**Kick-off: lower limb rehabilitation exoskeleton**

Our therapists train stroke patients to walk again, in clinics and at home, and we build the equipment they take along. We need a wearable exoskeleton with driven hips and knees. The wearer keeps the balance, with crutches or a helper. We will build 30 a year.

**Wearer and fit**
- Up to 100 kg, 1,000 N on one foot.
- Hips 330 to 400 mm wide; hip joint to knee 370 to 410 mm; knee to ankle 410 to 440 mm. Leg lengths are reset without tools.

**Motion**
- Hip 95° forward and 15° back; knee bend 100°; both at 130°/s.
- Lift a limp leg (thigh 10 kg, shank with foot 6 kg) and hold it level briefly.
- Ankle 15° each way; a limp foot must not drop in the swing.

**Loads**
- One-leg stance: 180 Nm sideways at the hip.
- 156 Nm at the ankle's end of travel; 110 Nm at each hip and knee.
- Helper's grip: 1,200 N up or 600 N rearward.
- 300 N rearward where it holds thigh or shank.

**Use**
- It walks through an 800 mm doorway with the legs parallel.
- At most 24 kg.
- 25.2 V on board, 200 W average, 1.4 hours.
- When power fails or someone hits the stop, hips and knees hold. A helper must then be able to free them by hand.
- Indoors, dry.

**It must carry**
- Our muscle stimulator, 56 × 56 × 22 mm, 5 V, 3 W.
- Two 28 mm hand switches, within the wearer's reach.

**Maker**
A small machine shop. This volume does not carry moulds or dies, and one fitter builds each unit.

The designer's answer:

**1. What a limp leg asks of the hip**

The worst case is the longest leg held level. With my mass estimates for the machine's own links, the hip needs (10 × 0.21 + 6 × 0.70 + 3.7 × 0.14 + 3.15 × 0.52 + 2.15 × 0.92) × 9.81 = about 102 Nm. The knee needs about 31 Nm. So the hip needs 110 Nm briefly and far less in walking. Stance, 180 Nm sideways, sizes the frame.

**2. One frame, outside the leg**

Bars on both sides of each leg would halve the bending. But at 330 mm hips only about 100 mm remains between the heel housings, and the thighs touch. The frame therefore runs outside the leg only, and each joint's bearing must take the tilt.

**3. A drive flat enough for the doorway**

- A linear actuator behind the thigh with a 60 mm crank has only 34 mm of lever at the ends of a 110° swing. It would need 3.2 kN, and the wearer would sit on it.
- A motor with a 10:1 gear would need about 12 Nm.
- I choose a thin ring motor and a 120:1 strain wave set. The motor's peak is 110 / (120 × 0.65) = 1.41 Nm, and it gives 1.5. Continuously it gives 0.6 × 120 × 0.65 = 47 Nm. At 3,000 rpm the joint turns at 150°/s.

One crossed roller bearing, 70 × 100 × 13, carries each link. Gear, motor, brake and driver board stack inside 88 mm. Hips and knees share this drive, so the fitter learns one unit. With parallel legs the robot is 556 mm wide at the narrowest hip setting and 716 at the widest.

**4. Joints that hold without power**

Each motor has a spring-applied brake of 0.8 Nm, or 0.8 × 120 = 96 Nm at the joint. The gear's own friction adds to that. A cord with a finger loop releases each brake. Its ferrule parks in a keyhole, so a helper can free four joints in turn and keep both hands for the wearer.

**5. Carrying stance from leg to back**

- The hip arm (7075) hangs on a 10 mm pin in a fork. At its bushed bore, 36 wide and 20 thick with 12 bored out, 180 Nm gives 180,000 / 1,880 = 96 MPa.
- A 6 mm ball lock pin sets the spread at 0°, 5° or 10°. At 10° its lever is only 14 mm, so it carries 12.9 kN; it is rated for 35.
- The 10 mm side plate twists where it runs back to the width bar: 3 × 180,000 / (70 × 10²) = 77 MPa of shear.
- The width bars slide 80 mm a side in the back plate, under M8 clamp screws.

**6. Lengths that cannot slip**

A friction clamp is simpler. But 100 N of hand force on a 25 mm lever draws an M6 stud with only about 2 kN. With two faces at a friction of 0.15 that holds 600 N, against 1,000 N of stance. So four 3 mm pegs in rows of holes carry the load (1,000 / 28 = 35 MPa), and the lever only takes out the play. Three turns and a push free it. Thigh and shank each gain 120 mm, in steps of 5.

**7. An ankle without a motor**

A third drive would put about 1 kg of bought parts at the ankle and add some 8 Nm at the hip. Two springs per ankle do the job instead. Each is 64 N/mm, preloaded by 5 mm at a 30 mm lever: 9.6 Nm before the foot leaves level. A limp foot with its plate needs about 3 Nm. Each plunger's collar stops at level, so that the preloads do not cancel. At the end of travel, 156 Nm puts 4.2 kN on a 12 mm stop pin at 37 mm, or 59 MPa on the 6 mm bracket.

**8. Touching the wearer, and the helper**

Cuffs of 3 mm aluminium sheet with foam pads and hook-tape straps hold the leg. The handle is a 16 mm bar in two milled brackets on the back plate; it only passes through the printed box. Rearward, 300 N a leg × 84 mm / 402 mm³ = 63 MPa. Upward, the crossbar sees at most 127 MPa. The bar is bent as 6061-T4, which typically yields at about 145. That would leave only 145 / 127 = 1.1 for lifting a wearer, so the bent bar is aged to T6, for 275 / 127 = 2.2.

**9. Power and cables**

Two packs give 2 × 25.2 × 5.7 = 287 Wh. Each lies in a pod at the hip and feeds its own leg. The stop button's two contacts cut the motor rails and the brakes' lines, so the brakes close even with one relay welded. A coiled cord runs to each hip, and loops behind the joints leave slack for bending and length. Clamps inside the shells take any pull on the cables.

**How it is made**

- Stance path (links, sliders, hip arms, ankle bars, forks, side plates): 7075 milled from plate, mostly in two set-ups. Width bars, back plate, foot plate and handle brackets: 6061, milled.
- Drive housings, hubs and shafts: turned, then drilled on the mill. Bearing and stator seats are bored in one chucking.
- White shells, pods and back box: PA12 powder prints, painted, with 2.5 to 3 mm walls and M3 inserts. They need no mould and allow undercuts for ports and bosses.
- Handle: 6061-T4 bar, bent and drilled, then aged to T6.
- Cuff frames: sheet, bent or rolled. Anchors, caps and soles: laser cut. Straps: cut and sewn.
- Bought: motors, gear sets, bearings, brakes, packs, levers, lock pins, connectors and screws.

**Order of assembly**

1. Bond stator and rotor, fit the shaft's bearings, and close the motor.
2. Build the output on its crossed roller bearing, add the gear, and lower the motor in.
3. Bolt each drive to its link; add board, cables, release cord and shell.
4. Build the ankle, turn it over, drop in plungers and springs, and load them with the foot plate's screws.
5. Join foot, shank, thigh and hip arm; add locks and cuffs.
6. Build the pelvis from the back plate outward, then belt and harness.
7. Pin the legs in and plug them in.

For service, four screws hold each hip, thigh or shank shell; the shank's clamp lever is unscrewed first, and the cuffs that cover a shell's screws come off before it. A cable with its plugs on leaves through a slit.

**Check against the brief**

The model that follows still lacks the changes asked for below. Those to the brakes, to the packs and to the shells behind the knee hold up its release. So does the handle's proof load, so do the sums and measurements still open below, and so does the weight, until it is down to 24 kg or you accept more.

- Hip width: met, 286 to 446 mm inside the belt. This setting needs a hex key.
- Leg lengths without tools: met, 330 to 450 and 365 to 485 mm.
- Range: met, hip 108° and 21°, knee 100°, ankle 20° each way.
- Speed: met, 150°/s.
- Limp leg held level: **not shown yet**. 102 of 110 Nm leaves 8% on my mass estimates, so the leg's parts must be weighed; if they are heavier, they must be lightened or the gear must grow. The last part of the lift must be slow. It is beyond the 47 Nm continuous rating.
- Foot drop: met, 9.6 Nm.
- 1,000 N and 180 Nm stance: met for a single load by calculation, to be tested. The highest stress I find is about 250 MPa, in the thigh slider at full draw, against a yield of about 480. Each step repeats it, so fatigue at the cuffs' screw holes and the peg holes has still to be worked out.
- Ankle 156 Nm: met at the stop, 59 MPa against about 480; the foot plate's stress is yet to be calculated. Hip and knee 110 Nm: met at the gear's peak rating, with 110,000 / 3,200 = 34 MPa in the link's spine, if the flexspline's nine M4 screws are ordered in class 12.9. Each needs 110,000 / (16 × 9 × 0.15) = 5.1 kN of preload.
- Grip: met by calculation, 127 MPa at most in the handle, against a yield of 275 once it is aged. A proof load must confirm it.
- 300 N at a cuff: met, 300 × 63 / 86 = 220 MPa at the thigh cuff's screw holes against a yield of 275.
- Doorway: met, 716 mm at the widest.
- Mass: **missed**. The parts add up to about 27.3 kg, 14% over. The back plate, width bars and housings must be milled lighter, as far as their stresses, still to be worked out, allow. All these parts together weigh only about 3.2 kg, so most of the excess will stay. Would you accept about 27 kg, plus what larger packs and stronger brakes add?
- Supply: 25.2 V is met. 287 / 200 = 1.4 h, but only with new, full packs; there is no reserve, so ageing soon makes it a miss. Larger packs must go in.
- Hold without power: **missed** on the brakes alone. The brakes give 96 Nm a joint plus friction; the longest leg held level needs 102, and a deep crouch may slip. Stronger ones must go in, of at least 110 / 120 = 0.92 Nm; what a deep crouch with 100 kg asks has to be worked out first. With the gear's friction they slip only above its 110 Nm peak, so its maker must confirm that it bears their slip torque, or it must grow too. The hold is then still to be tested. Release by hand: the cords are drawn, but their pull, which stronger brakes raise, isn't known and must be measured. A second helper has to hold the wearer meanwhile; can you provide one?
- Stimulator and hand switches: met, in the back box and on the belt.
- Indoors, dry: met; the shells have open vents and ports.
- Fingers behind the knee: **not safe yet**. At 112° of knee bend the shells there would close to a few millimetres, so the knee's range ends at the brief's 100°, with its hard stop 1° beyond. But even there the thigh shell runs in under the shank shell's rear edge, with 33 - 30 = 3 mm between them, so hands must stay out while the wearer sits down. The shells, with the metal plates that close them, must be cut back where less than a finger's 25 mm is left. How far, and where the knee's cables then run, has to be worked out.

Trade-offs I accept:

- The drives assist; they do not lift 100 kg from a seat alone.
- The ankle springs do not hold up a standing body.

design.py (build123d, millimetres) builds the pieces and their assembly, and ends with product, the parts list, where each made piece names the folder of its shop programs. Its other words: bodies: what moves as one, the first standing still; joins: how the copies of a body hold; joints: a tree, each at 0 in the pose drawn; stops: copies that meet at the end of a range; couples: gears, screws, belts and cables; followers: pushed along until they touch; springs: their two ends; cables: drawn only; order: each copy with the way it comes from, and how far; show: about six seconds of the product at work; carries: the load of its use; yearly: how many are made in a year; spec: the ratings, loads, sizes and flows of such a product; drives: what moves each axis; tools: tool points with their payload; balances: it walks, flies, swims or balances. Part 1 of 5:

FILE: design.py
"""Lower limb rehabilitation exoskeleton: two legs with driven hips and knees and sprung ankles, on a pelvic frame with a back unit.

The wearer faces -y and has the left leg at +x. Leg pieces are drawn in the leg's own frame: X down the link from its joint,
Z outward along the joint's axis from the inner plates' outer face, Y rearward on the left leg (right pieces are mirrored).
Foot pieces stand about the ankle axis, pelvic pieces about the line through the two hip hinges, both with the product's axes.
"""
import functools
import math
from bisect import bisect
from itertools import accumulate

from build123d import *


LEFT, RIGHT = 1, -1
SIDES = {LEFT: "left", RIGHT: "right"}

# Skeleton
THIGH, SHANK, ANKLE_HEIGHT = 330, 365, 115
HINGE_X, HINGE_DROP = 180, 80
SPREAD = 5
POSE = {LEFT: (15, 20), RIGHT: (-2, 13)}  # hip and knee flexion
SPREAD_RANGE, HIP_RANGE, KNEE_RANGE, ANKLE_SWING = (-1, 10), (-21, 108), (-2, 100), 20  # with both legs on their inward stops the feet still pass
STOP_MARGIN = 1  # the hard stops of hip and knee lie so far beyond the controller's range
HIP_STOPS, KNEE_STOPS = ((low - STOP_MARGIN, high + STOP_MARGIN) for low, high in (HIP_RANGE, KNEE_RANGE))
WIDTH_TRAVEL, LENGTH_TRAVEL = 80, 120
THIGH_KG, SHANK_KG = 10, 6  # of a wearer of 100 kg; the shank's with its foot

# Threads and holes
PITCH = {3: 0.5, 4: 0.7, 5: 0.8, 6: 1.0, 8: 1.25}
CLEAR = {3: 3.4, 4: 4.5, 5: 5.5, 6: 6.6, 8: 9.0}
CAP_HEAD = {3: 5.5, 4: 7.0, 5: 8.5, 6: 10.0, 8: 13.0}
BUTTON_HEAD = {3: 5.7, 4: 7.6, 5: 9.5}
KEY = {3: 2.5, 4: 3, 5: 4, 6: 5, 8: 6}
SINK = 2.24  # ISO 10642 head, in diameters
LEAD_IN, PLAY = 0.5, 0.1
CONICAL_WASHER, LARGE_WASHER, PLAIN_WASHER = (8.4, 18, 2), (5.3, 15, 1.2), (8.4, 16, 1.6)  # DIN 6796, ISO 7093 and ISO 7089: bore, outside, thickness
INSERT_D, INSERT_L, BOSS_D = 4, 6, 9
WAFER_HEAD, LOOSE_M3 = (9, 1), 3.8  # the flat head of the screws that hold webbing; a hole that takes up the scatter between two large prints

# Links: inner plates lie below Z 0, the links that carry the drives above it
PLATE, WING = 10, 2
LINK_FACE, LEDGE_TOP, SPINE_TOP = 1, 3, 13
HEAD_R, SPINE_W = 65, 40
RING_R, RING_SHIFT, RING_FLARE = 64, 4, 20  # the ring under a drive is as thick as the spine, and widest where that runs into it
RAMP_FOOT, RAMP_BLEND = 15, 20  # an inner plate thickens from so near its joint's axis toward its neck
HEAD_POCKET_R, HEAD_POCKET_W, HEAD_POCKET_SWEEP, HEAD_WEB = 48, 24, 85, 5  # in the idle half of its round head
BAR_W, BAR_T, BAR_START, BAR_WEB = 48, 14, 67, 3
RIB_W, RIB_DEPTH, RIB_START, RIB_TIP = 24, 3, 90, (68.5, 18)
THIGH_TAIL, SHANK_TAIL = 249, 258
THIGH_LEVER, SHANK_LEVER = 118, 205
THIGH_GUIDE, SHANK_GUIDE, GUIDE_FLANGE, GUIDE_SEAT = 97, 240, (18, 16, 3.4), -7.5
NUT_BOSS, NUT_FLANGE, NUT_BOTTOM, NUT_SHOULDER, NUT_TOP, NUT_DROP = (12, 8.8), (24, 21), -10.5, -7, 3, 3
PEG_D, PEG_HOLE, PEG_ROW, THIGH_PEG, SHANK_PEG = 3, 3.1, 7.5, 10, 6  # of the length locks
SEAT_D, SEAT_T, SEAT_SLEEVE, SEAT_BORE = 16, 2, 9, 6.4  # under each lever
LEVER_SPRING_OD, LEVER_SPRING_WIRE, LEVER_SPRING_COILS, LEVER_SPRING_FREE, LEVER_SPRING_L = 11, 0.8, 3, 14, 6
STOP_R, STOP_W, STOP_SWEEP, STOP_SLOT, STOP_DEPTH = 57, 8.6, 14, 9.6, 3.5  # a lug on each link; its sweep is in degrees
TICK_STEP, TICK_W, TICK_DEPTH = 5, 1, 0.3
GAUGE_X, GAUGE, GAUGE_SLIT = 82, (8, 6, 1), 7
VENT_R, VENT_D, VENT_ANGLES = 72, 6, (75, 90, 105, 150, 165, 180)  # in the links, under the drums
HEAD_PAD_D, HEAD_PAD_FLAT = 128, RAMP_FOOT - 2

# Drive, the same at hips and knees
CROSS_BORE, CROSS_OD, CROSS_Z, CROSS_TOP = 70, 100, 4, 17  # crossed roller bearing RB 7013
CROSS_INNER_SEAT, CROSS_OUTER_SEAT = 78, 92
SHIM, NIP = 0.2, 0.03  # each ring of that bearing has a shim, picked so that the screws squeeze the ring by the nip
HUB_PILOT, HUB_PILOT_Z, HUB_TOP = 24, -4, 19.5
OUTPUT_CIRCLE, DOWEL_D, DOWEL_Z, DOWEL_L = 54, 5, -5, 16
FLEX_BOSS, FLEX_BOSS_TOP, FLEX_OD, FLEX_CIRCLE = 40, 21.5, 62, 32  # flat strain wave set, size 25
SPLINE_OD, SPLINE_Z, SPLINE_TOP, SPLINE_CIRCLE, WAVE_Z, RATIO = 85, 29.5, 36.5, 75, 30.2, 120
CASE_OD, CASE_TOP, CASE_CIRCLE, NECK_OD, SEAM_Z = 120, 21.5, 110, 92, 33
CASE_ANGLES, CASE_THREAD = (8, 24, 48, 96, 152), 4.2  # ten M5 of class 12.9, crowded at the spine: one leg's stance pulls 4.6 kN at the first pair, half their preload
SEAL_CORD, SEAL_DEPTH = 1.5, 1.2
CAN_OD, CAN_TOP, WEB_TOP, COVER_TOP = 84, 63.5, 42.5, 67
STATOR_OD, STATOR_BORE, STACK_Z, STACK = 69, 52, 44, 12  # a thin ring of 24 tooth coils
WINDING, LEAD_WINDING = 3, 5  # the winding's heads; the one with the leads also holds the coils' links and the Hall sensors
TROUGH_BOSS, TROUGH_Z = 30, STACK_Z - WINDING - 0.5  # the other lies in a trough of the motor housing, round the front bearing's boss
ROTOR_OD, ROTOR_BORE, ROTOR_Z, ROTOR_L = 51, 42, 43, 14
CUP_RIM, CUP_WEB, CUP_COLLAR = 2, 3, 1.5  # the shaft's hub is a cup, open toward the gear; the rotor is bonded on its rim, against its collar
BALL_BORE, BALL_OD, BALL_W, BALL_SHOULDER, BALL_LIP = 15, 24, 5, 17.5, 21.5  # bearing 6802
FRONT_BALL_Z, REAR_BALL_Z, WAVE_SPRING = 38, 59.5, (18.4, 23.8, 1.5)
SHAFT_END, SHAFT_BORE, SHAFT_FLAT, SHAFT_Z, SHAFT_TOP = 14, 7, 6.2, 27, 75
CLIP_GROOVE, CLIP_OD, CLIP_T = 12, 23, 1.3  # DIN 6799
BRAKE_OD, BRAKE_H, BRAKE_CIRCLE, BRAKE_SEAT, BRAKE_TORQUE = 56, 12, 48, 8.5, 0.8
RELEASE_R, RELEASE_Z, RELEASE_ANGLE = 48, 71, 120  # the eye of the brake's release lever
WHEEL_D, WHEEL_BORE, WHEEL_Z, WHEEL_TOP, WHEEL_TRACK = 25, 10, 73, 78.5, 11  # the rotor's optical code wheel
MAGNET_D, MAGNET_H = 6, 2.5
CLOCK_D, CLOCK_HOLE, CLOCK_L, CLOCK_Z, CLOCK_ANGLE = 3, 3.2, 16, 25.5, 180  # the gear housing's dowel only clocks circular spline and motor housing: the spigots centre them, and the screws carry the torque
ROD_TOP, ROD_THREAD = 77, 7
STANDOFF_H, STANDOFF_STUD, STANDOFF_R = 15, 5, 32
DRIVER_D, BOARD_T = 112, 1.6
LEAD_Z, MOTOR_LEAD, HALL_LEAD, LEAD_HOLE, LEAD_D = 58, 30, 150, 6, 4  # height, angles, sizes
SOCKET_R, BUS_SOCKET, MOTOR_SOCKET, HALL_SOCKET, BRAKE_SOCKET, GAUGE_SOCKET = 48, 70, 0, 186, 210, -37  # on the driver board: radius and angles
MOTOR_TORQUE, GEAR_RATED, GEAR_PEAK, JOINT_SPEED = 0.6, 47, 110, 150

# White shells
WALL, DRUM_R, DRUM_TOP = 2.5, 80, 88
HIP_CAP, KNEE_CAP, ANKLE_CAP, CAP_T = 104, 86, 48, 2
HIP_DRUM = [(DRUM_R, 44, 60), (73.5, 79.5, 6), (67, 81.5, 3), (65.5, DRUM_TOP, 4)]  # a shoulder, and a raised boss round the cap
KNEE_DRUM = [(DRUM_R, 44, 50), (68.5, 75, 6), (62, 78.5, 3), (60.5, DRUM_TOP, 4)]
NECK_END, NECK_W, RECESS_FLOOR = 146, 86, 20
NECK_ROWS = [(40, 58, 58), (62, 50, 55), (84, 44, 50), (110, NECK_W / 2, 46), (NECK_END, NECK_W / 2, 42)]  # x, half width, height
SHANK_ROWS = [(18, -75, 75, 64), (60, -68, 68, 59), (100, -61, 61, 51), (150, -56, 56, 46), (200, -51, 52, 42), (238, -45, 48, 38), (266, -31, 44, 35)]  # x, front, rear, height
HIP_RECESS, SHANK_RECESS = (88, 165, 30, 30), (160, 243, 40, 34)  # from, to, half widths
KNEE_RELIEF, RELIEF_H = [(60, 18), (104, 35), (160, 35)], 33  # room for the thigh shell and its cable at full bend
THIGH_SHELL = [(NECK_END + 2, -30, 12), (254, -61, 14), (294, -27), (294, 44), (257, 78, 14), (NECK_END + 2, 56, 18)]
THIGH_SHELL_TOP, DRUM_GAP = 30, 3
HIP_SCREWS = [(-42, -61), (-42, 61), (136, -36), (136, 36)]
SHANK_SCREWS = [(-42, -61), (-42, 61), (200, 46), (240, -37)]
THIGH_SCREWS = [(186, -34), (242, -50), (186, 56), (218, 62)]
PORT_D, PORT_BOSS, CABLE_D, SLEEVE_L, GROMMET_L = 10, 19, 6, 24, 3
PORT_WALL, PORT_ROOM, BUSH_LIP, CABLE_CLAMP = 4, 15, (13, 1.5), (14, 6)  # behind each port lie its bush's lip and a clamp on the cable, which takes any pull
PORT_SLIT = 5.5  # from each port to its shell's rim: a cable with its plugs on is pressed through it
COIL_R, COIL_TURNS, COIL_START = 7.5, 7, 210  # of the white cord to each hip
LEVER_AT = 70
CORD_D, CORD_BEND, LOOP_R, LOOP_NECK = 2, 12, 12, 6  # the cord and finger loop that release a brake
FERRULE, FERRULE_OUT, KEYHOLE = (6, 8), 2, (7, 2.6, 9)  # the ferrule that closes the loop, and its keyhole: hole, slot's width and length
CORD_EYE, CORD_EYE_D = (70, -102, 31), 6  # radius, angle and height of the eye that turns the knee's cord down the shank

# Cable ports of the left leg: point on the skin, way out
HIP_IN = ((-60, 56, 28), (-0.73, 0.68, 0))
HIP_OUT = ((118, 68, 20), (0, 1, 0))
THIGH_IN = ((166, 62, 13), (-0.2, 0.98, 0))
THIGH_OUT = ((239, 77, 13), (-0.2, 0.98, 0))
SHANK_IN = ((186, 54, 14), (0, 1, 0))
SHANK_OUT = ((268, 31, 13), (1, 0, 0))
HIP_CORD_Z, KNEE_CORD = 24, ((164, -17, 27), (1, 0, 0))  # the knee's loop lies in the shank's recess

# Ankle
CHEEK_TOP = 7
JOURNAL_D, BUSH_OD, NEEDLE_OD, NEEDLE_T = 25, 28, 42, 4  # needle thrust bearing AXK 2542 between two AS races
TENON, TENON_Z, TENON_THREAD, TENON_PLAY = (20, 16), -7.5, 4, 0.2
NEEDLE_Z, JOURNAL_HEAD, JOURNAL_TOP = LINK_FACE - NEEDLE_T, CHEEK_TOP + NEEDLE_T, 15
SPRING_ARM, BAR_END_R, BAR_LUG = 30, 23, (-10, 5, 38)  # the lugs of the ankle bar: upper and lower face, reach
REST_D, REST_H, REST_R, REST_SHANK = 10, 4, 14, (6, 8)  # the hardened button in each lug
BRACKET_R, BLOCK_W, BLOCK_GAP, BLOCK_X, BRIDGE_X, BLOCK_Z, CHEEK_LUG = 48, 86, 34, 21, 74, -18.5, (32, -6)
SPRING_Z, SPRING_OD, SPRING_WIRE, SPRING_COILS, SPRING_FREE, SPRING_BORE = -6, 20, 4, 10, 73, 20.5
COLLAR_X, COLLAR_T, STEM_D = 28, 3, 12
ANKLE_PAD_X, ANKLE_PAD_T = -14, 3
ANKLE_STOP_R, ANKLE_STOP_D, ANKLE_STOP_L, ANKLE_STOP_Z = 37, 12, 20, -12
SENSOR_R, SENSOR_BOARD, SENSOR_POST, MAGNET_POST = 25, (58, 16), 12, (10, 11, 16)
HEEL_SCREW_X, HEEL_SCREW_SEAT, HEEL_PEG_AT, HEEL_PEG_D = 86, 78, (-26, 30), 6

# Foot
FOOT_IN, FOOT_W, TOE_Y, HEEL_Y = 67, 125, -207, 88
SOLE_T, FOOT_T, INSOLE_T = 6, 10, 4
SOLE_Z = -ANKLE_HEIGHT + SOLE_T
FOOT_TOP, EDGE_Z, CHEEK_X = SOLE_Z + FOOT_T, SOLE_Z + FOOT_T / 2, FOOT_IN + LINK_FACE
EAR_X, EAR_R, EAR_SCREW, EAR_DOWEL, EAR_SEAT = 75, 5.5, (9.5, 6), 8, SOLE_Z + 6.2  # the ankle's bracket stands on an ear of the foot plate
FORCE_SENSORS, FORCE_D, FORCE_T = [(0, 52), (-32, -128), (32, -128), (0, -175)], 18, 0.5
HEEL_W, HEEL_FRONT, HEEL_BACK, HEEL_INSIDE, HEEL_BOTTOM = 88, -55, 160, 95, -106
HEEL_TOP, HEEL_REAR_TOP, HEEL_RIM = 60, 55, 8
HEEL_CROWN, HEEL_WAIST, HEEL_NOSE = 550, -10, 380  # a flank's radius from top to sole, the height at which it is widest, and its radius toward the toes
HEEL_R, HEEL_PORT_X, HEEL_PORT_H = 48, 11, 8
HEEL_BOSS, HEEL_BOARD, HEEL_BOARD_AT, HEEL_BOARD_SCREW = 6, (36, 70), (10, 126, 3), 30
ANCHOR_T, ANCHOR_W, ANCHOR_H, ANCHOR_BAR, ANCHOR_TILT = 2, 68, 31, 4, 24
FOOT_STRAPS = {"Instep strap": (-72, 24), "Toe strap": (-136, 7)}  # anchor's y, straight rise
FOOT_STRAP_W, FOOT_STRAP_T, FOOT_STRAP_R = 38, 1.5, 40
HEEL_STRAP_T, HEEL_STRAP_Z, HEEL_STRAP_WRAP, HEEL_STRAP_SCREW = 3, (-95, -25), 85, 70  # its ends and its screws lie so many degrees round from the back
HEEL_LEADS_Z, HEEL_LEADS_D = -98, 6  # where the leads of the force sensors enter the housing

# Cuffs
CUFF_T, CUFF_H, CUFF_FLAT, CUFF_WING = 3, 62, 44, 40
SHANK_BEND, THIGH_BEND = (14, 60), (41, 80)  # of a cuff frame, from its flat to its wings: inner radius and angle
CUFF_SLOT, CUFF_BAR, CUFF_SCREW = 11, 6, 17
CUFF_WAIST, CUFF_WINDOW = 9.5, 9  # from a wing's root to its waist, and the round window in that
STRAP_W, THIGH_STRAP_T, SHANK_STRAP_T, PAD_T, PAD_WING = 50, 1.5, 2, 6, 24
THIGH_PAD_WING, THIGH_PAD_CURL, THIGH_PAD_R = 38, 6, 14  # it curls in so many degrees further than its frame, and lines the strap
THIGH_CUFFS, SHANK_CUFFS = (128, 222), (148, 214)
THIGH_LOOP, SHANK_LOOP = 70, 62
THIGH_PAD, SHANK_PAD = (-28, 54), (-94, 48)  # below and above the middle of each thigh cuff, and of the shank's upper cuff
CALF_WRAP, LINER_T = 120, 4
TAPE_T, TAPE_L, TAIL_BLEND = 1.5, 40, 35  # hook tape on each strap's tail; the webbing is looped on both faces, so that it takes to the strap or to the other tail
THIGH_STRAP_TAIL, SHANK_STRAP_TAIL, FOOT_TAIL = 96, 72, 88  # how far the tails lie back round the loop, in degrees

# Pelvis, heights from the hip hinges
SIDE_X, SIDE_T = 148, 10
FORK_W, FORK_LEAN, FORK_SHOULDER, FORK_ROOT, KNUCKLE_W, KNUCKLE_R = 60, (25, 14), 42, 8.5, 36, 10  # its inner and outer flank lean in so many degrees
TANG_T, TANG_TOP, SIDE_FOOT = 11, 86, 27  # the fork's tang runs up inside the pod, on the side plate; its screws end inside it, clear of the pack
TONGUE_H, TONGUE_TIP, TONGUE_FLAT, TONGUE_ROOT, NECK_BLEND = 36, (-16, -4), (4, 8), 6, 15  # tip and flat: of its inner and its outer side
FORK_SCREWS, FORK_DOWELS = [(y, z) for y in (-20, 20) for z in (54, 79)], [(-20, 66.5), (20, 66.5)]
PIN_D, PIN_BUSH, PIN_FLANGE = 10, 12, 1
INDEX_D, INDEX_LEAN, INDEX_HOLES = 6, 18, {0: 22, SPREAD: 30, SPREAD_RANGE[1]: 14}  # the pin that sets the leg's spread, and its distance from the hinge at each setting
POD_FRONT, POD_BACK, POD_BOTTOM, POD_TOP, POD_T = -40, 76, 38, 212, 40
POD_Y = (POD_FRONT + POD_BACK) / 2
POD_SCREWS = [(POD_FRONT + 6, 96), (POD_BACK - 6, 140), (POD_Y + 20, 204), (POD_Y - 20, 204)]  # none in the side plate's loaded edge
BATTERY, BATTERY_Z, CRADLE_RIBS = (152, 78, 23), 121, 45  # pack of seven 21700 cells
BATTERY_PAD, BATTERY_LIFT = (76, 18, 16), TANG_T + 1  # foam, squeezed by a quarter
BACK_Y, BACK_T, BACK_W, BACK_STEM, BACK_YOKE = 114, 15, 284, (144, 36, 250, 8), 196
RAIL_Z, RAIL_H, RAIL_T, RAIL_SUNK, RAIL_START, CHANNEL_LINER = 116, 70, 14, 4, 4, 2
RAIL_Y = BACK_Y + BACK_T - RAIL_SUNK
GIB_W, GIB_LIP, GIB_LIP_T, GIB_PITCH = 13, 6, 4, 52
CLAMP_X, CLAMP_ROWS, CORNER_SCREWS, CORNER_DOWELS, CORNER_DOWEL, BAR_THREAD = 128, (-18, 18), (-27, -9, 9, 27), (-18, 18), (6, 20), 11.5
BOX_W, BOX_FRONT, BOX_BACK, BOX_BOTTOM, BOX_TOP, BOX_WALL = 224, 144, 232, 8, 256, 3
BOX_FEET, BOX_SEAT = [(x, z) for x in (-58, 58) for z in (46, 232)], BOX_FRONT + BOX_WALL + 2
COVER_SCREWS = [(x, z) for x in (-102, 102) for z in (62, 214)]
COVER_ROWS = [(BOX_BOTTOM - 4, 24), (104, 54, 70), (156, 42, 200), (BOX_TOP + 4, 36)]  # z, depth, blend
BOX_R = 26
POWER_BOARD, POWER_Z, MAIN_BOARD, MAIN_AT, BOARD_BOSS = (190, 88), 100, (110, 62), (-36, 183), 8
STIMULATOR, STIMULATOR_AT, STIMULATOR_LUG = (56, 56, 22), (60, 183), 33
STOP_AT, SWITCH_AT, JACK_AT, LEG_PORT_AT = (208, 116), (208, 116), (208, 150), (200, 78)  # y, z on the box's sides
BATTERY_PORT, GRIP_PORT, PAD_PORT = (72, 196), (40, 196), (0, 196)  # x, y under the box
HANDLE_D, HANDLE_W, HANDLE_H, HANDLE_R, HANDLE_Y, HANDLE_LEAN = 16, 170, 68, 32, 208, 15
HANDLE_BOSS, STAY_MOUTH, HANDLE_SCREW, HANDLE_SUNK, HANDLE_PLAY = (24, 8), 16, 25, 34, 0.5  # measured down its legs from the box's top
STAY_W, STAY_Z, STAY_ROWS, STAY_WALL = 24, (220, 248), (227, 241), 6  # of the handle's two brackets
GUARD, GUARD_H = (184, 230, 62, 138), 5  # the rim round the stop button and the leg's plug: y and z, height

# Belt and harness
BELT_T, BELT_BOTTOM, BELT_TOP, LOBE_BOTTOM, BELT_GAP = 5, 114, 280, 42, 30
BELT_BACK, BELT_SIDE, BELT_SLANT, BELT_BENDS = 80, 89, 9, ((65.5, 90), (61.5, 70), (100, 20))
BELT_SCREWS, BELT_PLATE, BELT_PLATE_T = [(x, z) for x in (-36, 36) for z in (168, 226)], (130, 100), 2
BELT_SPACER, BELT_HOLE = (5.3, 8, 4), 8.5
FLAP_W, FLAP_T = 136, 3
TONGUE_Z, TONGUE_WRAP = (130, 266), 45  # of the belt's tongue, which lies inside it on a slim wearer
HARNESS_W, HARNESS_T, HARNESS_Z, HARNESS_SHIFT = 55, 3, 253, 24
HARNESS_YAW, HARNESS_TILT, HARNESS_LEAN = 7, 7, 12  # a strap's front end lies further out than its rear one; its plane tilts out, and its front run leans back
CHEST_RUN, CHEST_BEND, COLLAR_RUN, BLADE_RUN, BLADE_BEND = 136, (150, 30), 55, 30, (200, 10)
TAB_H, TAB_T, RING_WIRE, RING_PITCH, HARNESS_TAIL = 32, 1.5, 4, 9, 78
SHOULDER_PAD_W, SHOULDER_PAD_T, SHOULDER_PAD_R, SHOULDER_PAD_ENDS = 80, 5, 24, (45, 30)
GRIP_D, GRIP_X, GRIP_Z, HOLDER_H, HOLDER_FOOT = 28, 98, 228, 42, 2
HOLDER_REACH, HOLDER_SLIT = 28, 8  # its square side ends clear of the flap
HOLDER_ANGLE, HOLDER_SCREWS = 9, [(0, -12), (0, 12)]  # its screws lie so far round the belt's front bend

# Sockets on the boards, from each board's middle
POWER_SOCKETS = {"leg": (74, -13), "battery": (52, -35), "grip": (13, -39), "stop": (-72, 16), "switch": (72, 16), "charge": (60, 33), "link": (-36, 35)}
MAIN_SOCKETS = {"link": (0, -24), "stimulator": (46, 0)}
FOOT_SOCKETS = {"bus": (0, 17), "angle": (9, -20), "sole": (-7, -11)}
SENSOR_SOCKET = (-13, 2.5)

POWER_SCREWS = [(x * (POWER_BOARD[0] / 2 - 5), y * (POWER_BOARD[1] / 2 - 5)) for x in (-1, 0, 1) for y in (-1, 1)]
MAIN_SCREWS = [(x * (MAIN_BOARD[0] / 2 - 5), y * (MAIN_BOARD[1] / 2 - 5)) for x in (-1, 1) for y in (-1, 1)]


# ---------------------------------------------------------------- sketching helpers

UP = (Align.CENTER, Align.CENTER, Align.MIN)
CENTRE = [(0, 0)]
REAR = Plane((0, 0, 0), x_dir=(-1, 0, 0), z_dir=(0, 1, 0))  # as seen from behind; heights are y


def sin(degrees):
    return math.sin(math.radians(degrees))


def cos(degrees):
    return math.cos(math.radians(degrees))


def polar(r, angle, centre=(0, 0)):
    return centre[0] + r * cos(angle), centre[1] + r * sin(angle)


def circle_of(d, count, start=0.0, centre=(0, 0)):
    return [polar(d / 2, start + 360 * k / count, centre) for k in range(count)]


def outline(corners):
    """A polygon; a third number rounds that corner."""
    with BuildSketch() as sketch:
        Polygon(*[c[:2] for c in corners], align=None)
        for corner in corners:
            if len(corner) > 2:
                fillet(sketch.vertices().sort_by_distance((*corner[:2], 0))[0], corner[2])
    return sketch.sketch


def oblong(x0, x1, y0, y1, r=0.0):
    return outline([(x, y, r) if r else (x, y) for x, y in ((x0, y0), (x1, y0), (x1, y1), (x0, y1))])


def slot(x0, x1, width, y=0.0):
    """Round-ended, x0 to x1 overall."""
    with BuildSketch() as sketch:
        with Locations(((x0 + x1) / 2, y)):
            SlotOverall(x1 - x0, width)
    return sketch.sketch


def inset(corners, by):
    """The corners of an anticlockwise polygon, moved inward."""
    moved = []
    for before, corner, after in zip([corners[-1], *corners], corners, [*corners[1:], corners[0]]):
        a, b = ((Vector(*q[:2]) - Vector(*p[:2])).normalized().rotate(Axis.Z, 90) for p, q in ((before, corner), (corner, after)))
        spot = Vector(*corner[:2]) + (a + b) * (by / (1 + a.dot(b)))
        moved.append((spot.X, spot.Y, *(r - by for r in corner[2:])))
    return moved


def slab(sketch, z0, z1, mode=Mode.ADD, on=Plane.XY):
    extrude(on.offset(z0) * sketch, z1 - z0, dir=on.z_dir, mode=mode)


def pocket(sketch, z0, z1, on=Plane.XY):
    slab(sketch, z0, z1, Mode.SUBTRACT, on)


def post(spots, d, z0, z1, mode=Mode.ADD, on=Plane.XY):
    with Locations([on.location * Pos(*spot, min(z0, z1)) for spot in spots]):
        Cylinder(d / 2, abs(z1 - z0), align=UP, mode=mode)


def bore(spots, d, z0, z1, on=Plane.XY):
    post(spots, d, z0, z1, Mode.SUBTRACT, on)


def sink(spots, d, z, way, depth=LEAD_IN, on=Plane.XY):
    """A 90 degree mouth on holes of d in the face at z, which looks along way."""
    with Locations([on.location * Pos(*spot, z) * Rot(90 + 90 * way, 0, 0) for spot in spots]):
        Cone(d / 2 + depth, d / 2, depth, align=UP, mode=Mode.SUBTRACT)


def countersunk(spots, m, z, far, on=Plane.XY):
    """Clearance holes from z to far, for ISO 10642 heads flush at z."""
    bore(spots, CLEAR[m], z, far, on)
    sink(spots, CLEAR[m], z, math.copysign(1, z - far), (SINK * m - CLEAR[m]) / 2, on)


def tapped(spots, m, z, end, on=Plane.XY):
    """Blind threads from z to end, drilled three pitches deeper."""
    bore(spots, m, z, end, on)
    bore(spots, m - PITCH[m], z, end + math.copysign(3 * PITCH[m], end - z), on)


def broken(profile):
    """The corners (r, z) of a turned profile; a third number chamfers that corner."""
    corners = []
    for before, corner, after in zip([profile[-1], *profile], profile, [*profile[1:], profile[0]]):
        here = Vector(*corner[:2])
        spots = [here + (Vector(*other[:2]) - here).normalized() * corner[2] for other in (before, after)] if len(corner) > 2 else [here]
        corners += [(spot.X, spot.Y) for spot in spots]
    return corners


def turn(profile, mode=Mode.ADD):
    revolve(Plane.XZ * outline(broken(profile)), Axis.Z, mode=mode)


def tube(od, bore_d, z0, z1, edge=0.0):
    """The profile of a plain ring."""
    return [(d / 2, z, edge) if edge and d else (d / 2, z) for d, z in ((bore_d, z0), (od, z0), (od, z1), (bore_d, z1))]


def walk(start, moves):
    """Stations (x, y, heading) along a path of straights (length) and bends (radius, angle to the left)."""
    stations = [start]
    for move in moves:
        x, y, heading = stations[-1]
        if isinstance(move, tuple):
            side = math.copysign(90, move[1])
            centre = polar(move[0], heading + side, (x, y))
            stations.append((*polar(move[0], heading + move[1] - side, centre), heading + move[1]))
        else:
            stations.append((*polar(move, heading, (x, y)), heading))
    return stations


def part_of(move, share):
    return (move[0], move[1] * share) if isinstance(move, tuple) else move * share


def joined(station, behind, ahead):
    """A path through a station, from the moves that lead away from it backward and forward: its start and its moves."""
    x, y, heading = walk((*station[:2], station[2] + 180), behind)[-1]
    return (x, y, heading - 180), [*((m[0], -m[1]) if isinstance(m, tuple) else m for m in behind[::-1]), *ahead]


def both_ways(middle, half):
    """A path that is symmetric about its middle station."""
    start, _ = joined(middle, [(m[0], -m[1]) if isinstance(m, tuple) else m for m in half], [])
    return start, [*half[:0:-1], part_of(half[0], 2), *half[1:]]


def band(path, t):
    """The section of a strip of thickness t along a path."""
    start, moves = path
    stations = walk(start, moves)
    beside = lambda station, side: polar(t / 2, station[2] + 90 * side, station[:2])
    with BuildSketch() as sketch:
        with BuildLine():
            for here, there, move in zip(stations, stations[1:], moves):
                for side in (1, -1):
                    if isinstance(move, tuple):
                        ThreePointArc(beside(here, side), beside(walk(here, [part_of(move, 0.5)])[1], side), beside(there, side))
                    else:
                        Line(beside(here, side), beside(there, side))
            for end in (stations[0], stations[-1]):
                Line(beside(end, 1), beside(end, -1))
        make_face()
    return sketch.sketch


def mirrored(part, about):
    with BuildPart() as other:
        add(mirror(part, about, mode=Mode.PRIVATE))
    return other.part


# ---------------------------------------------------------------- lofted bodies

def cross_section(x, y0, y1, z0, z1, n, mid, slope, side):
    """The outline across X at x: y0 to y1 wide at height mid, z0 to z1 high. n: 2 an ellipse, 3 full, 6 nearly square; (above, below) if they differ. Both halves lean in from mid by slope, the draft."""
    y, half, edges = (y0 + y1) / 2, (y1 - y0) / 2, []
    for high, power in zip((z1 - mid, z0 - mid), n if isinstance(n, tuple) else (n, n)):
        if abs(high) < 1e-6:
            edges.append(Edge.make_line((x, y1, mid), (x, y0, mid)))
            continue
        lean = min(slope * abs(high), 0.6 * half)
        turns = [k * math.pi / 400 for k in range(401)]
        rise = [abs(math.sin(t)) ** (2 / power) if 0 < k < 400 else 0 for k, t in enumerate(turns)]
        fine = [Vector(x, y + (half - lean * r) * math.copysign(abs(math.cos(t)) ** (2 / power), math.cos(t)), mid + high * r) for t, r in zip(turns, rise)]
        run = [0, *accumulate((b - a).length for a, b in zip(fine, fine[1:]))]
        spots = [(bisect(run, s := run[-1] * k / 12) - 1, s) for k in range(1, 12)]
        points = [fine[0], *(fine[i] + (fine[i + 1] - fine[i]) * ((s - run[i]) / (run[i + 1] - run[i])) for i, s in spots), fine[-1]]
        ways = [Vector(0, -lean, way * high).normalized() * (run[-1] / 12) for way in (1, -1)]
        edges.append(Edge.make_spline(points, ways, parameters=list(range(13)), scale=False))
    return Wire([edges[side < 0], Edge.make_line((x, y0, mid), (x, y1, mid))] if side else edges)


def rounded(s, depth, how):
    """Rows that close the end s over depth: a "dome", a barrel about "y" or "z" (which narrows at its tip, for draft), or "flat" with an edge of that radius."""
    x, y0, y1, z0, z1, n, mid = s
    y, out = (y0 + y1) / 2, []
    for f in (0.12, 0.2, 0.3, 0.4, 0.5, 0.6, 0.7, 0.8, 0.87, 0.93, 0.97, 0.99, 1):
        fy, fz = {"dome": (f, f), "y": (1, f), "z": (f, 1 - (1 - f) ** 4 * 1.3), "flat": (1, 1)}[how]
        edge = abs(depth) * (1 - f) * (how == "flat")
        out.append((x + depth * (1 - math.sqrt(1 - f * f)), y + (y0 - y) * fy + edge, y + (y1 - y) * fy - edge, mid + (z0 - mid) * fz + edge, mid + (z1 - mid) * fz - edge, n, mid))
    return out


def even(rows):
    """Rows at even steps, on curves that pass through the given ones and never overshoot them: a loft through uneven sections bulges."""
    flat = [(*r[:5], *(r[5] if isinstance(r[5], tuple) else (r[5], r[5])), r[6]) for r in rows]
    steps = [math.hypot(b[0] - a[0], max(abs(v - u) for u, v in zip(a[1:5], b[1:5]))) for a, b in zip(flat, flat[1:])]
    rates = [[(v - u) / h for u, v in zip(a, b)] for a, b, h in zip(flat, flat[1:], steps)]
    slopes = [rates[0], *([2 * p * q / (p + q) if p * q > 0 else 0 for p, q in zip(a, b)] for a, b in zip(rates, rates[1:])), rates[-1]]
    out, count = [], min(max(round(sum(steps) / 15), 20), 40)
    for i in range(count):
        s, k = i * sum(steps) / (count - 1), 0
        while k < len(steps) - 1 and s > steps[k]:
            s, k = s - steps[k], k + 1
        t, h = s / steps[k], steps[k]
        r = [(1 + 2 * t) * (1 - t) ** 2 * a + t * (1 - t) ** 2 * h * p + t * t * (3 - 2 * t) * b + t * t * (t - 1) * h * q for a, b, p, q in zip(flat[k], flat[k + 1], slopes[k], slopes[k + 1])]
        out.append((*r[:5], (r[5], r[6]), r[7]))
    return out


def laid(rows, wall, start, end, past):
    rows = [(*r[:5], r[5] if len(r) > 5 else 2.5, r[6] if len(r) > 6 else (r[3] + r[4]) / 2) for r in rows]
    if wall:
        slope = lambda k, i: (rows[min(k + 1, len(rows) - 1)][i] - rows[max(k - 1, 0)][i]) / (rows[min(k + 1, len(rows) - 1)][0] - rows[max(k - 1, 0)][0])
        rows = [(r[0], *(r[i] + wall * math.hypot(1, slope(k, i)) * (1 if i % 2 else -1) for i in range(1, 5)), *r[5:]) for k, r in enumerate(rows)]
    for way, how in ((1, start), (-1, end)):
        first, rest = (rows[0], rows[1:]) if way > 0 else (rows[-1], rows[-2::-1])
        first = (first[0] + way * (wall if how else -past * bool(wall)), *first[1:])
        rows = ((rounded(first, way * max(how[0] - wall, 1), how[1]) if how else [first]) + rest)[::way]
    return even(rows)


def body(rows, wall=0.0, start=None, end=None, side=0, past=1.0, draft=1.5, at=Plane.XY):
    """A smooth solid along X through rows (x, y0, y1, z0, z1, n, mid); n and mid may be left off; mid = z0 (a flat bottom) is for solid bodies with square or dome ends only.
    start, end: (depth, "dome", "y", "z" or "flat") closes that end inside the first or last x, round or with an edge radius, and the next row lies further in than depth; None cuts it square and leaves it open.
    With wall: the room inside, which runs past an open end. side: 1 or -1 gives only what lies above or below mid; a room then reaches 1 past it, so that a half shell is the one less the other. at: where X, Y and Z lie."""
    rows = [(*r[:6], r[6] - side * bool(wall)) for r in laid(rows, wall, start, end, past)]
    near = [(rows[max(k - 1, 0)], rows[min(k + 1, len(rows) - 1)]) for k in range(len(rows))]
    steep = [min(math.hypot(1, max(abs(b[1] - a[1]), abs(b[2] - a[2])) / (b[0] - a[0])), 4) for a, b in near]
    return Solid.make_loft([at * cross_section(*r, math.tan(math.radians(draft)) * s, side) for r, s in zip(rows, steep)])


# ---------------------------------------------------------------- white shells

LEVER_HOLE = SEAT_D + 2


def port_plane(port):
    return Plane(port[0], z_dir=port[1])


def port_bosses(*ports, depth=9):
    for port in ports:
        post(CENTRE, PORT_BOSS, -depth, 0, on=port_plane(port))


def port_holes(*ports, depth=12, rim=(0, 0, -1), reach=30):
    """Each in a wall as thick as its bush's groove, with its slit, which runs toward rim."""
    for port in ports:
        plane = Plane(port[0], x_dir=rim, z_dir=port[1])
        post(CENTRE, PORT_BOSS - 1, -PORT_WALL, 0, on=plane)
        bore(CENTRE, PORT_ROOM, -depth, -PORT_WALL, plane)
        bore(CENTRE, PORT_D, -depth, 1, plane)
        pocket(oblong(0, reach, -PORT_SLIT / 2, PORT_SLIT / 2), -depth, 1, plane)


HIP_CORD = ((*polar(DRUM_R, RELEASE_ANGLE), HIP_CORD_Z), (*polar(1, RELEASE_ANGLE), 0))
EYE_PLANE = Plane((*polar(*CORD_EYE[:2]), CORD_EYE[2]), x_dir=(*polar(1, CORD_EYE[1]), 0), z_dir=(*polar(1, CORD_EYE[1] + 90), 0))


def keyhole(port, way):
    """A brake's cord is pulled until its ferrule is out of the hole; pushed along way into the slot, it stays pulled.
    The slot lies square to the cord's run, so that the parked cord neither slackens nor draws the ferrule back."""
    hole, width, length = KEYHOLE
    plane = Plane(port[0], x_dir=way, z_dir=port[1])
    bore(CENTRE, hole, -2 * WALL, 1, plane)
    pocket(slot(0, length, width), -2 * WALL, 1, plane)


def insert_holes(spots, z, way=1, on=Plane.XY):
    bore(spots, INSERT_D, z, z + way * (INSERT_L + 2), on)


def lump(x, z, sizes):
    """A drafted block on a shell's rear side; sizes are (y, half length, half height, corner)."""
    return [Plane.XZ.offset(-y) * oblong(x - w, x + w, z - h, z + h, r) for y, w, h, r in sizes]


def drum(corners, wall=0.0):
    """The body round a drive, or with wall the room in it."""
    base = [(-10, -10), (DRUM_R, -10), *corners, (-10, DRUM_TOP)]
    with BuildPart() as part:
        revolve(Plane.XZ * outline([(max(r, 0), z, *more) for r, z, *more in inset(base, wall)]), Axis.Z)
    return part.part.rotate(Axis.Z, 180)


def recess(size, wall=0.0):
    """The drafted hollow round a clamp lever, or with wall the lump that it makes inside the shell."""
    x0, x1, w0, w1 = size
    corners = [(x0, -w0, 13), (x1, -w1, 13), (x1, w1, 13), (x0, w0, 13)]
    with BuildPart() as part:
        loft([Pos(0, 0, z) * outline(inset(corners, by - wall)) for z, by in ((RECESS_FLOOR - wall, 5), (RECESS_FLOOR + 40, -3))], ruled=True)
        fillet(part.edges().group_by(Axis.Z)[0], 3 + wall)
    return part.part


def cap_seat(d):
    post(CENTRE, d + 6, DRUM_TOP - CAP_T - 1.5, DRUM_TOP - 1)
    bore(CENTRE, d + 0.4, DRUM_TOP - CAP_T, DRUM_TOP + 1)
    bore(CENTRE, d - 8, DRUM_TOP - 6, DRUM_TOP)


@functools.cache
def make_left_hip_shell():
    rows = [(x, -w, w, -h, h, 5, 0) for x, w, h in NECK_ROWS]
    ends = dict(end=(5, "flat"), side=1, draft=0.5)
    x, y, z = HIP_OUT[0]
    with BuildPart() as room:
        add([drum(HIP_DRUM, WALL), body(rows, WALL, **ends)])
        loft(lump(x, z, [(34, 17, 10.5, 4), (y - PORT_WALL, 11, 8, 4)]), ruled=True)
        add(recess(HIP_RECESS, WALL), mode=Mode.SUBTRACT)
        bore(HIP_SCREWS, BOSS_D, 0, LEDGE_TOP + 11)
    with BuildPart() as shell:
        add([drum(HIP_DRUM), body(rows, **ends)])
        # plug housing behind the neck, and the low ridge behind the drum
        loft(lump(x, z, [(36, 19.5, 13, 6), (y, 13, 10, 6)]), ruled=True)
        loft(lump(10, 26, [(66, 30, 14, 7), (DRUM_R + 5, 17, 9, 7)]), ruled=True)
        port_bosses(HIP_IN)
        add(recess(HIP_RECESS), mode=Mode.SUBTRACT)
        add(room.part, mode=Mode.SUBTRACT)
        split(bisect_by=Plane.XY.offset(LEDGE_TOP))
        cap_seat(HIP_CAP)
        insert_holes(HIP_SCREWS, LEDGE_TOP)
        port_holes(HIP_IN)
        port_holes(HIP_OUT, depth=y - NECK_W / 2 + 2 * WALL)
        keyhole(HIP_CORD, (*polar(1, RELEASE_ANGLE - 90), 0))
        pocket(oblong(NECK_END - 12, NECK_END + 5, -SPINE_W / 2 - 1, SPINE_W / 2 + 1), 0, SPINE_TOP + 1)
        pocket(slot(THIGH_LEVER - LEVER_HOLE / 2, NECK_END + 20, LEVER_HOLE), SPINE_TOP, RECESS_FLOOR + 1)
    return shell.part


@functools.cache
def make_left_shank_shell():
    rows = [(x, front, rear, -h, h, 5, 0) for x, front, rear, h in SHANK_ROWS]
    ends = dict(end=(7, "flat"), side=1, draft=0.5)
    relief = [*KNEE_RELIEF[:2], (*KNEE_RELIEF[2], 8), (KNEE_RELIEF[2][0], 100), (0, 100)]

    def form(wall):
        with BuildPart() as part:
            add(body(rows, wall, **ends))
            pocket(outline(inset(relief, -wall)), -5, RELIEF_H + wall)
            add(drum(KNEE_DRUM, wall))
            add(recess(SHANK_RECESS, wall), mode=Mode.SUBTRACT)
            if wall:
                bore(SHANK_SCREWS, BOSS_D, 0, LEDGE_TOP + 11)
        return part.part

    with BuildPart() as shell:
        add(form(0))
        port_bosses(SHANK_IN, SHANK_OUT)
        add(form(WALL), mode=Mode.SUBTRACT)
        split(bisect_by=Plane.XY.offset(LEDGE_TOP))
        cap_seat(KNEE_CAP)
        insert_holes(SHANK_SCREWS, LEDGE_TOP)
        port_holes(SHANK_IN, SHANK_OUT)
        keyhole(KNEE_CORD, (0, 0, 1))
        slab(oblong(-CORD_EYE_D, DRUM_R - 1.5 - CORD_EYE[0], -CORD_EYE_D, CORD_EYE_D, 2), -2, 2, on=EYE_PLANE)
        bore(CENTRE, CORD_EYE_D, -2, 2, EYE_PLANE)
        for k in (1, -1):
            sink(CENTRE, CORD_EYE_D, 2 * k, k, 1, EYE_PLANE)
        bore([(SHANK_LEVER, 0)], LEVER_HOLE, SPINE_TOP, RECESS_FLOOR + 1)
    return shell.part


@functools.cache
def make_left_thigh_shell():
    def form(wall):
        with BuildPart() as part:
            slab(outline(inset(THIGH_SHELL, wall)), -wall, THIGH_SHELL_TOP - wall)
            fillet(part.edges().group_by(Axis.Z)[-1], 9 - wall)
            bore([(THIGH, 0)], 2 * (DRUM_R + DRUM_GAP + wall), -5, THIGH_SHELL_TOP + 5)
            if wall:
                bore(THIGH_SCREWS, BOSS_D, -5, THIGH_SHELL_TOP)
        return part.part

    with BuildPart() as shell:
        add(form(0))
        port_bosses(THIGH_IN, THIGH_OUT)
        add(form(WALL), mode=Mode.SUBTRACT)
        insert_holes(THIGH_SCREWS, 0)
        port_holes(THIGH_IN, THIGH_OUT)
        pocket(oblong(NECK_END, THIGH, -SPINE_W / 2 - 2.5, SPINE_W / 2 + 2.5), -1, SPINE_TOP + 1)
    return shell.part


def make_right_hip_shell():
    return mirrored(make_left_hip_shell(), Plane.XZ)


def make_right_shank_shell():
    return mirrored(make_left_shank_shell(), Plane.XZ)


def make_right_thigh_shell():
    return mirrored(make_left_thigh_shell(), Plane.XZ)


def bracket_outline(more=0.0):
    """Of the black plates beside the foot, in the leg's frame."""
    r, w = BRACKET_R + more, BLOCK_W / 2 + more
    with BuildSketch() as sketch:
        add(outline([(0, -w), (-FOOT_TOP, -w, 2), (-FOOT_TOP, w, 2), (0, w)]))
        Circle(r)
        fillet(sketch.vertices().filter_by(lambda v: 0 < v.X < r), 12)
    return sketch.sketch


def leg_frame(side):
    return Plane((0, 0, 0), x_dir=(0, 0, -1), z_dir=(side, 0, 0))


HEEL_PEGS = [(HEEL_PEG_AT[0], k * HEEL_PEG_AT[1]) for k in (1, -1)]
HEEL_STRAP_AT = [(0, sum(HEEL_STRAP_Z) / 2)]


def radial(centre, angle):
    """An upright plane whose heights are radii about centre, toward that angle."""
    return Plane((*centre, 0), x_dir=(*polar(1, angle + 90), 0), z_dir=(*polar(1, angle), 0))


HEEL_STRAP_PLANES = {side: radial((side * (CHEEK_X - HEEL_R), HEEL_INSIDE - HEEL_R), 90 - side * HEEL_STRAP_SCREW) for side in SIDES}

def heel_form(wall=0.0):
    """The body round the heel, or with wall the room in it: a crowned flank that runs in toward the toes and round the back."""
    bow = HEEL_BACK - HEEL_W
    side_view = [(HEEL_FRONT, HEEL_BOTTOM, 26), (HEEL_BACK + 2, HEEL_BOTTOM, 82), (HEEL_BACK + 2, HEEL_REAR_TOP), (HEEL_FRONT, HEEL_TOP, 54)]
    crest = HEEL_W + HEEL_BOSS - bool(wall)  # of the raised boss round the cap, which is thicker under that
    boss = [(HEEL_W - 12, -10), (crest, -10), (crest, ANKLE_CAP / 2 + 5, 4), (HEEL_W - 12, ANKLE_CAP / 2 + 18)]
    with BuildSketch(Plane.XZ) as section:
        with Locations((HEEL_W - HEEL_CROWN, HEEL_WAIST)):
            Circle(HEEL_CROWN - wall)
        add(oblong(0, HEEL_W + 1, HEEL_BOTTOM - 5, HEEL_TOP + 5), mode=Mode.INTERSECT)
    with BuildPart() as part:
        extrude(section.sketch, bow, dir=(0, 1, 0))
        revolve(section.sketch, Axis((HEEL_W - HEEL_NOSE, 0, 0), (0, 0, -1)), 12)
        revolve(Pos(0, bow, 0) * section.sketch, Axis((0, bow, 0), (0, 0, 1)), 90)
        slab(outline(inset(side_view, wall)), 0, HEEL_W + 1, Mode.INTERSECT, Plane.YZ)
        fillet(part.edges(Select.NEW).filter_by(lambda edge: (edge @ 0.5).X > 1), HEEL_RIM - wall)
        pocket(outline([(-20, -80), (CHEEK_X + wall, -80), (CHEEK_X + wall, HEEL_INSIDE + wall, HEEL_R + wall), (-20, HEEL_INSIDE + wall)]), HEEL_BOTTOM - 5, HEEL_TOP + 5)
        revolve(outline([(x, max(r, 0), *more) for x, r, *more in inset(boss, wall)]), Axis.X)
    return part.part


@functools.cache
def heel_half():
    """Half of the housing round the heel. Two pegs and a screw hold it on its cheek, which closes it."""
    across, seat, screw = leg_frame(LEFT), FOOT_IN + CHEEK_TOP, [(HEEL_SCREW_X, 0)]
    with BuildPart() as room:
        add(heel_form(WALL))
        bore(HEEL_PEGS, 11, FOOT_IN, HEEL_W + HEEL_BOSS, across)
        bore(screw, 14, FOOT_IN, HEEL_W, across)
        bore(HEEL_STRAP_AT, BOSS_D, HEEL_R, HEEL_R + INSERT_L + 4, HEEL_STRAP_PLANES[LEFT])
    with BuildPart() as shell:
        add(heel_form())
        add(room.part, mode=Mode.SUBTRACT)
        pocket(bracket_outline(0.3), FOOT_IN, seat, across)
        pocket(oblong(0, EAR_X + 0.4, -BLOCK_W / 2 - 0.4, BLOCK_W / 2 + 0.4, EAR_R), -ANKLE_HEIGHT, FOOT_TOP + 0.3)
        post(HEEL_PEGS, HEEL_PEG_D - 0.3, seat - 5, seat, on=across)
        bore(screw, CLEAR[3], seat, HEEL_W, across)
        bore(screw, 7, HEEL_SCREW_SEAT, HEEL_W, across)
        bore(CENTRE, ANKLE_CAP + 0.4, HEEL_W + HEEL_BOSS - CAP_T, HEEL_W + HEEL_BOSS + 1, across)
        bore(HEEL_STRAP_AT, INSERT_D, HEEL_R - 1, HEEL_R + INSERT_L + 2, HEEL_STRAP_PLANES[LEFT])
        bore([(0, HEEL_LEADS_Z)], HEEL_LEADS_D, HEEL_INSIDE - 1, HEEL_INSIDE + 4, REAR)
    return shell.part


HEEL_PORT = ((HEEL_PORT_X, HEEL_BOARD_AT[1], HEEL_REAR_TOP + HEEL_PORT_H), (0, 0, 1))


def make_left_heel_shell():
    """Each foot has one half of each hand; this one carries the foot board and takes the cable."""
    x, y, z = HEEL_BOARD_AT
    lugs = [(y, z + k * HEEL_BOARD_SCREW) for k in (-1, 1)]
    with BuildPart() as shell:
        add(heel_half())
        for _, height in lugs:
            slab(oblong(HEEL_INSIDE + 1, HEEL_BACK - 4, height - 5, height + 5), x + 4, x + 8, on=Plane.YZ)
        post(lugs, BOSS_D, x, x + 10, on=Plane.YZ)
        insert_holes(lugs, x, 1, Plane.YZ)
        port_bosses(HEEL_PORT, depth=HEEL_PORT_H + 1)
        port_holes(HEEL_PORT, depth=HEEL_PORT_H + 5, rim=(-1, 0, 0))
    return shell.part


def make_right_heel_shell():
    return mirrored(heel_half(), Plane.YZ)


POD_CORNERS = [(POD_FRONT, POD_BOTTOM, 16), (POD_BACK, POD_BOTTOM, 16), (POD_BACK, POD_TOP, 48), (POD_FRONT, POD_TOP, 48)]
POD_PORT = ((16, POD_BACK + 1, POD_BOTTOM + 26), (0, 1, 0))


@functools.cache
def make_left_pod():
    """The battery cover on the side plate."""
    def form(wall):
        with BuildPart() as part:
            slab(outline(inset(POD_CORNERS, wall)), -wall, POD_T - wall, on=Plane.YZ)
            fillet(part.edges().group_by(Axis.X)[-1], 14 - wall)
            if wall:
                bore(POD_SCREWS, BOSS_D, -5, POD_T, Plane.YZ)
        return part.part

    # three ribs cradle the pack
    length, width, thickness = BATTERY
    with BuildPart() as ribs:
        with Locations([(0, POD_Y, BATTERY_Z + k * CRADLE_RIBS) for k in (1, -1)]):
            Box(2 * POD_T, 2 * width, WALL)
        with Locations((0, POD_Y, BATTERY_Z)):
            Box(2 * POD_T, WALL, 2 * length)
            Box(2 * (BATTERY_LIFT + thickness), width + 1, length + 1, mode=Mode.SUBTRACT)
    with BuildPart() as room:
        add(form(WALL))
        add(ribs.part, mode=Mode.SUBTRACT)
    with BuildPart() as pod:
        add(form(0))
        port_bosses(POD_PORT, depth=3)
        add(room.part, mode=Mode.SUBTRACT)
        # room for the hinge fork's shoulder and tang
        for reach, top in ((HINGE_X - SIDE_X - SIDE_T + 2, BATTERY_Z - length / 2), (TANG_T + 1, TANG_TOP + 1)):
            pocket(centred((2 * reach, FORK_W + 1.2), 1), 0, top)
        insert_holes(POD_SCREWS, 0, 1, Plane.YZ)
        port_holes(POD_PORT, depth=6, rim=(-1, 0, 0))
    return pod.part


def make_right_pod():
    return mirrored(make_left_pod(), Plane.YZ)


def box_outline(wall=0.0):
    return oblong(wall - BOX_W / 2, BOX_W / 2 - wall, BOX_BOTTOM + wall, BOX_TOP - wall, BOX_R - wall)


def on_board(screws, middle):
    return [(middle[0] + x, middle[1] + y) for x, y in screws]


BOARD_Y = BOX_FRONT + BOX_WALL + BOARD_BOSS
STIMULATOR_SCREWS = [(0, -STIMULATOR_LUG), (0, STIMULATOR_LUG)]
BOX_BOSSES = on_board(POWER_SCREWS, (0, POWER_Z)) + on_board(MAIN_SCREWS, MAIN_AT) + on_board(STIMULATOR_SCREWS, STIMULATOR_AT)
HANDLE_PLANE = Plane((0, HANDLE_Y, BOX_TOP + 4), x_dir=(1, 0, 0), z_dir=(0, sin(HANDLE_LEAN), cos(HANDLE_LEAN)))
HANDLE_FEET = [(-HANDLE_W / 2, 0), (HANDLE_W / 2, 0)]
BATTERY_PORTS, GRIP_PORTS = ({side: ((side * x, y, BOX_BOTTOM), (0, 0, -1)) for side in SIDES} for x, y in (BATTERY_PORT, GRIP_PORT))
M16_HOLE, SWITCH_HOLE, JACK_HOLE, PAD_HOLE = 16.2, (19.2, 12.9), 8.2, 12.2


@functools.cache
def make_back_box():
    with BuildPart() as room:
        slab(box_outline(BOX_WALL), BOX_FRONT + BOX_WALL, BOX_BACK + 1, on=REAR)
        fillet(room.edges().group_by(Axis.Y)[0], 14 - BOX_WALL)
        for x, z in COVER_SCREWS:
            pocket(slot(*sorted((x * 0.95, x * 1.15)), 10, z), BOX_BACK - 14, BOX_BACK + 2, REAR)
    with BuildPart() as box:
        slab(box_outline(), BOX_FRONT, BOX_BACK, on=REAR)
        fillet(box.edges().group_by(Axis.Y)[0], 14)
        add(room.part, mode=Mode.SUBTRACT)
        post(BOX_FEET, 16, BACK_Y + BACK_STEM[3], BOX_SEAT, on=REAR)
        bore(BOX_FEET, CLEAR[5], BACK_Y, BOX_SEAT, REAR)
        post(BOX_BOSSES, 8, BOX_FRONT + 1, BOARD_Y, on=REAR)
        insert_holes(BOX_BOSSES, BOARD_Y, -1, REAR)
        insert_holes(COVER_SCREWS, BOX_BACK, -1, REAR)
        # the handle only passes through the box; its brackets come in by two windows
        post(HANDLE_FEET, HANDLE_BOSS[0], -HANDLE_BOSS[1], 0, on=HANDLE_PLANE)
        bore(HANDLE_FEET, HANDLE_D + 1.5, -HANDLE_BOSS[1] - 3, 0, HANDLE_PLANE)
        for x, _ in HANDLE_FEET:
            pocket(oblong(x - STAY_W / 2 - 0.5, x + STAY_W / 2 + 0.5, STAY_Z[0] - 0.5, STAY_Z[1] + 0.5), BOX_FRONT - 1, BOX_FRONT + 16, REAR)
        y0, y1, z0, z1 = GUARD
        slab(oblong(y0, y1, z0, z1, 12), BOX_W / 2, BOX_W / 2 + GUARD_H, on=Plane.YZ)
        pocket(oblong(y0 + 2, y1 - 2, z0 + 2, z1 - 2, 10), BOX_W / 2, BOX_W / 2 + GUARD_H, Plane.YZ)
        port_holes(*BATTERY_PORTS.values(), *GRIP_PORTS.values(), depth=PORT_WALL + 1, rim=(0, 1, 0), reach=BOX_BACK - BATTERY_PORT[1])
        bore([LEG_PORT_AT], M16_HOLE, -BOX_W / 2 - 1, BOX_W / 2 + 1, Plane.YZ)
        bore([PAD_PORT], PAD_HOLE, BOX_BOTTOM - 1, BOX_BOTTOM + 4)
        bore([STOP_AT], M16_HOLE, BOX_W / 2 - 4, BOX_W / 2 + 1, Plane.YZ)
        bore([JACK_AT], JACK_HOLE, -BOX_W / 2 - 1, 4 - BOX_W / 2, Plane.YZ)
        (y, z), (w, h) = SWITCH_AT, SWITCH_HOLE
        pocket(oblong(y - w / 2, y + w / 2, z - h / 2, z + h / 2), -BOX_W / 2 - 1, 4 - BOX_W / 2, Plane.YZ)
        # vents, low and high on both sides
        with Locations([(side * (BOX_W / 2 - 1), BOX_FRONT + 38, z) for side in SIDES for z in (40, 48, 56, 188, 196, 204)]):
            Box(6, 34, 3, mode=Mode.SUBTRACT)
    return box.part


@functools.cache
def make_back_cover():
    crown = [(BOX_BACK + depth, z, *blend) for z, depth, *blend in COVER_ROWS]

    def form(wall):
        with BuildPart() as part:
            slab(box_outline(wall), BOX_BACK - wall, BOX_BACK + 70, on=REAR)
            side_view = [(BOX_BACK - 10, crown[0][1] - 5), (crown[0][0], crown[0][1] - 5), *crown[1:-1], (crown[-1][0], crown[-1][1] + 5), (BOX_BACK - 10, crown[-1][1] + 5)]
            slab(outline([(y - wall, z, *blend) for y, z, *blend in side_view]), -BOX_W, BOX_W, Mode.INTERSECT, Plane.YZ)
            fillet([e for e in part.edges() if e.bounding_box().min.Y > BOX_BACK + 5 and not (e.geom_type == GeomType.LINE and e.length > BOX_W - 10)], 18 - wall)
            if wall:
                bore(COVER_SCREWS, 11, BOX_BACK - 5, BOX_BACK + 70, REAR)
        return part.part

    with BuildPart() as cover:
        add(form(0))
        add(form(WALL), mode=Mode.SUBTRACT)
        bore(COVER_SCREWS, LOOSE_M3, BOX_BACK, BOX_BACK + 5, REAR)
        bore(COVER_SCREWS, 7, BOX_BACK + 4, BOX_BACK + 70, REAR)
    return cover.part


def cap(d):
    with BuildPart() as disc:
        post(CENTRE, d, 0, CAP_T)
    return disc.part


def make_hip_cap():
    return cap(HIP_CAP)


def make_knee_cap():
    return cap(KNEE_CAP)


def make_ankle_cap():
    return cap(ANKLE_CAP)


# ---------------------------------------------------------------- the drive, shared by hips and knees

OUTPUT_SCREWS = circle_of(OUTPUT_CIRCLE, 6, 30)
OUTPUT_DOWEL = [(OUTPUT_CIRCLE / 2, 0)]
FLEX_SCREWS = circle_of(FLEX_CIRCLE, 9, 20)
SPLINE_SCREWS = circle_of(SPLINE_CIRCLE, 12, 15)
CASE_SCREWS = [polar(CASE_CIRCLE / 2, k * angle) for angle in CASE_ANGLES for k in (1, -1)]
BRAKE_SCREWS = circle_of(BRAKE_CIRCLE, 3)
MOTOR_SCREWS = circle_of(SPLINE_CIRCLE, 3)
CLOCK_DOWEL = [polar(SPLINE_CIRCLE / 2, CLOCK_ANGLE)]
LEAD_PLANES = [Plane.YZ.rotated((0, 0, angle)) for angle in (MOTOR_LEAD, HALL_LEAD)]
STANDOFFS = circle_of(2 * STANDOFF_R, 3, 60)
DRIVER_Z = COVER_TOP + STANDOFF_H
SEAL_Z = SEAM_Z - SEAL_DEPTH
SEAL_OD = SPLINE_OD + 4
FIT, PRESS = 0.02, 0.01  # off a spigot, for an H7 bore; the interference of a bearing's seat
CROSS_SEAT, CROSS_JOURNAL, BALL_SEAT, BALL_JOURNAL = CROSS_OD - 3 * PRESS, CROSS_BORE + PRESS, BALL_OD + FIT, BALL_BORE + PRESS  # the large seat stays tight when it is warm; the small one leaves a gap for retaining compound
CROSS_SHOULDER = CROSS_TOP + SHIM - NIP
MOTOR_THREAD = CAN_TOP - 8
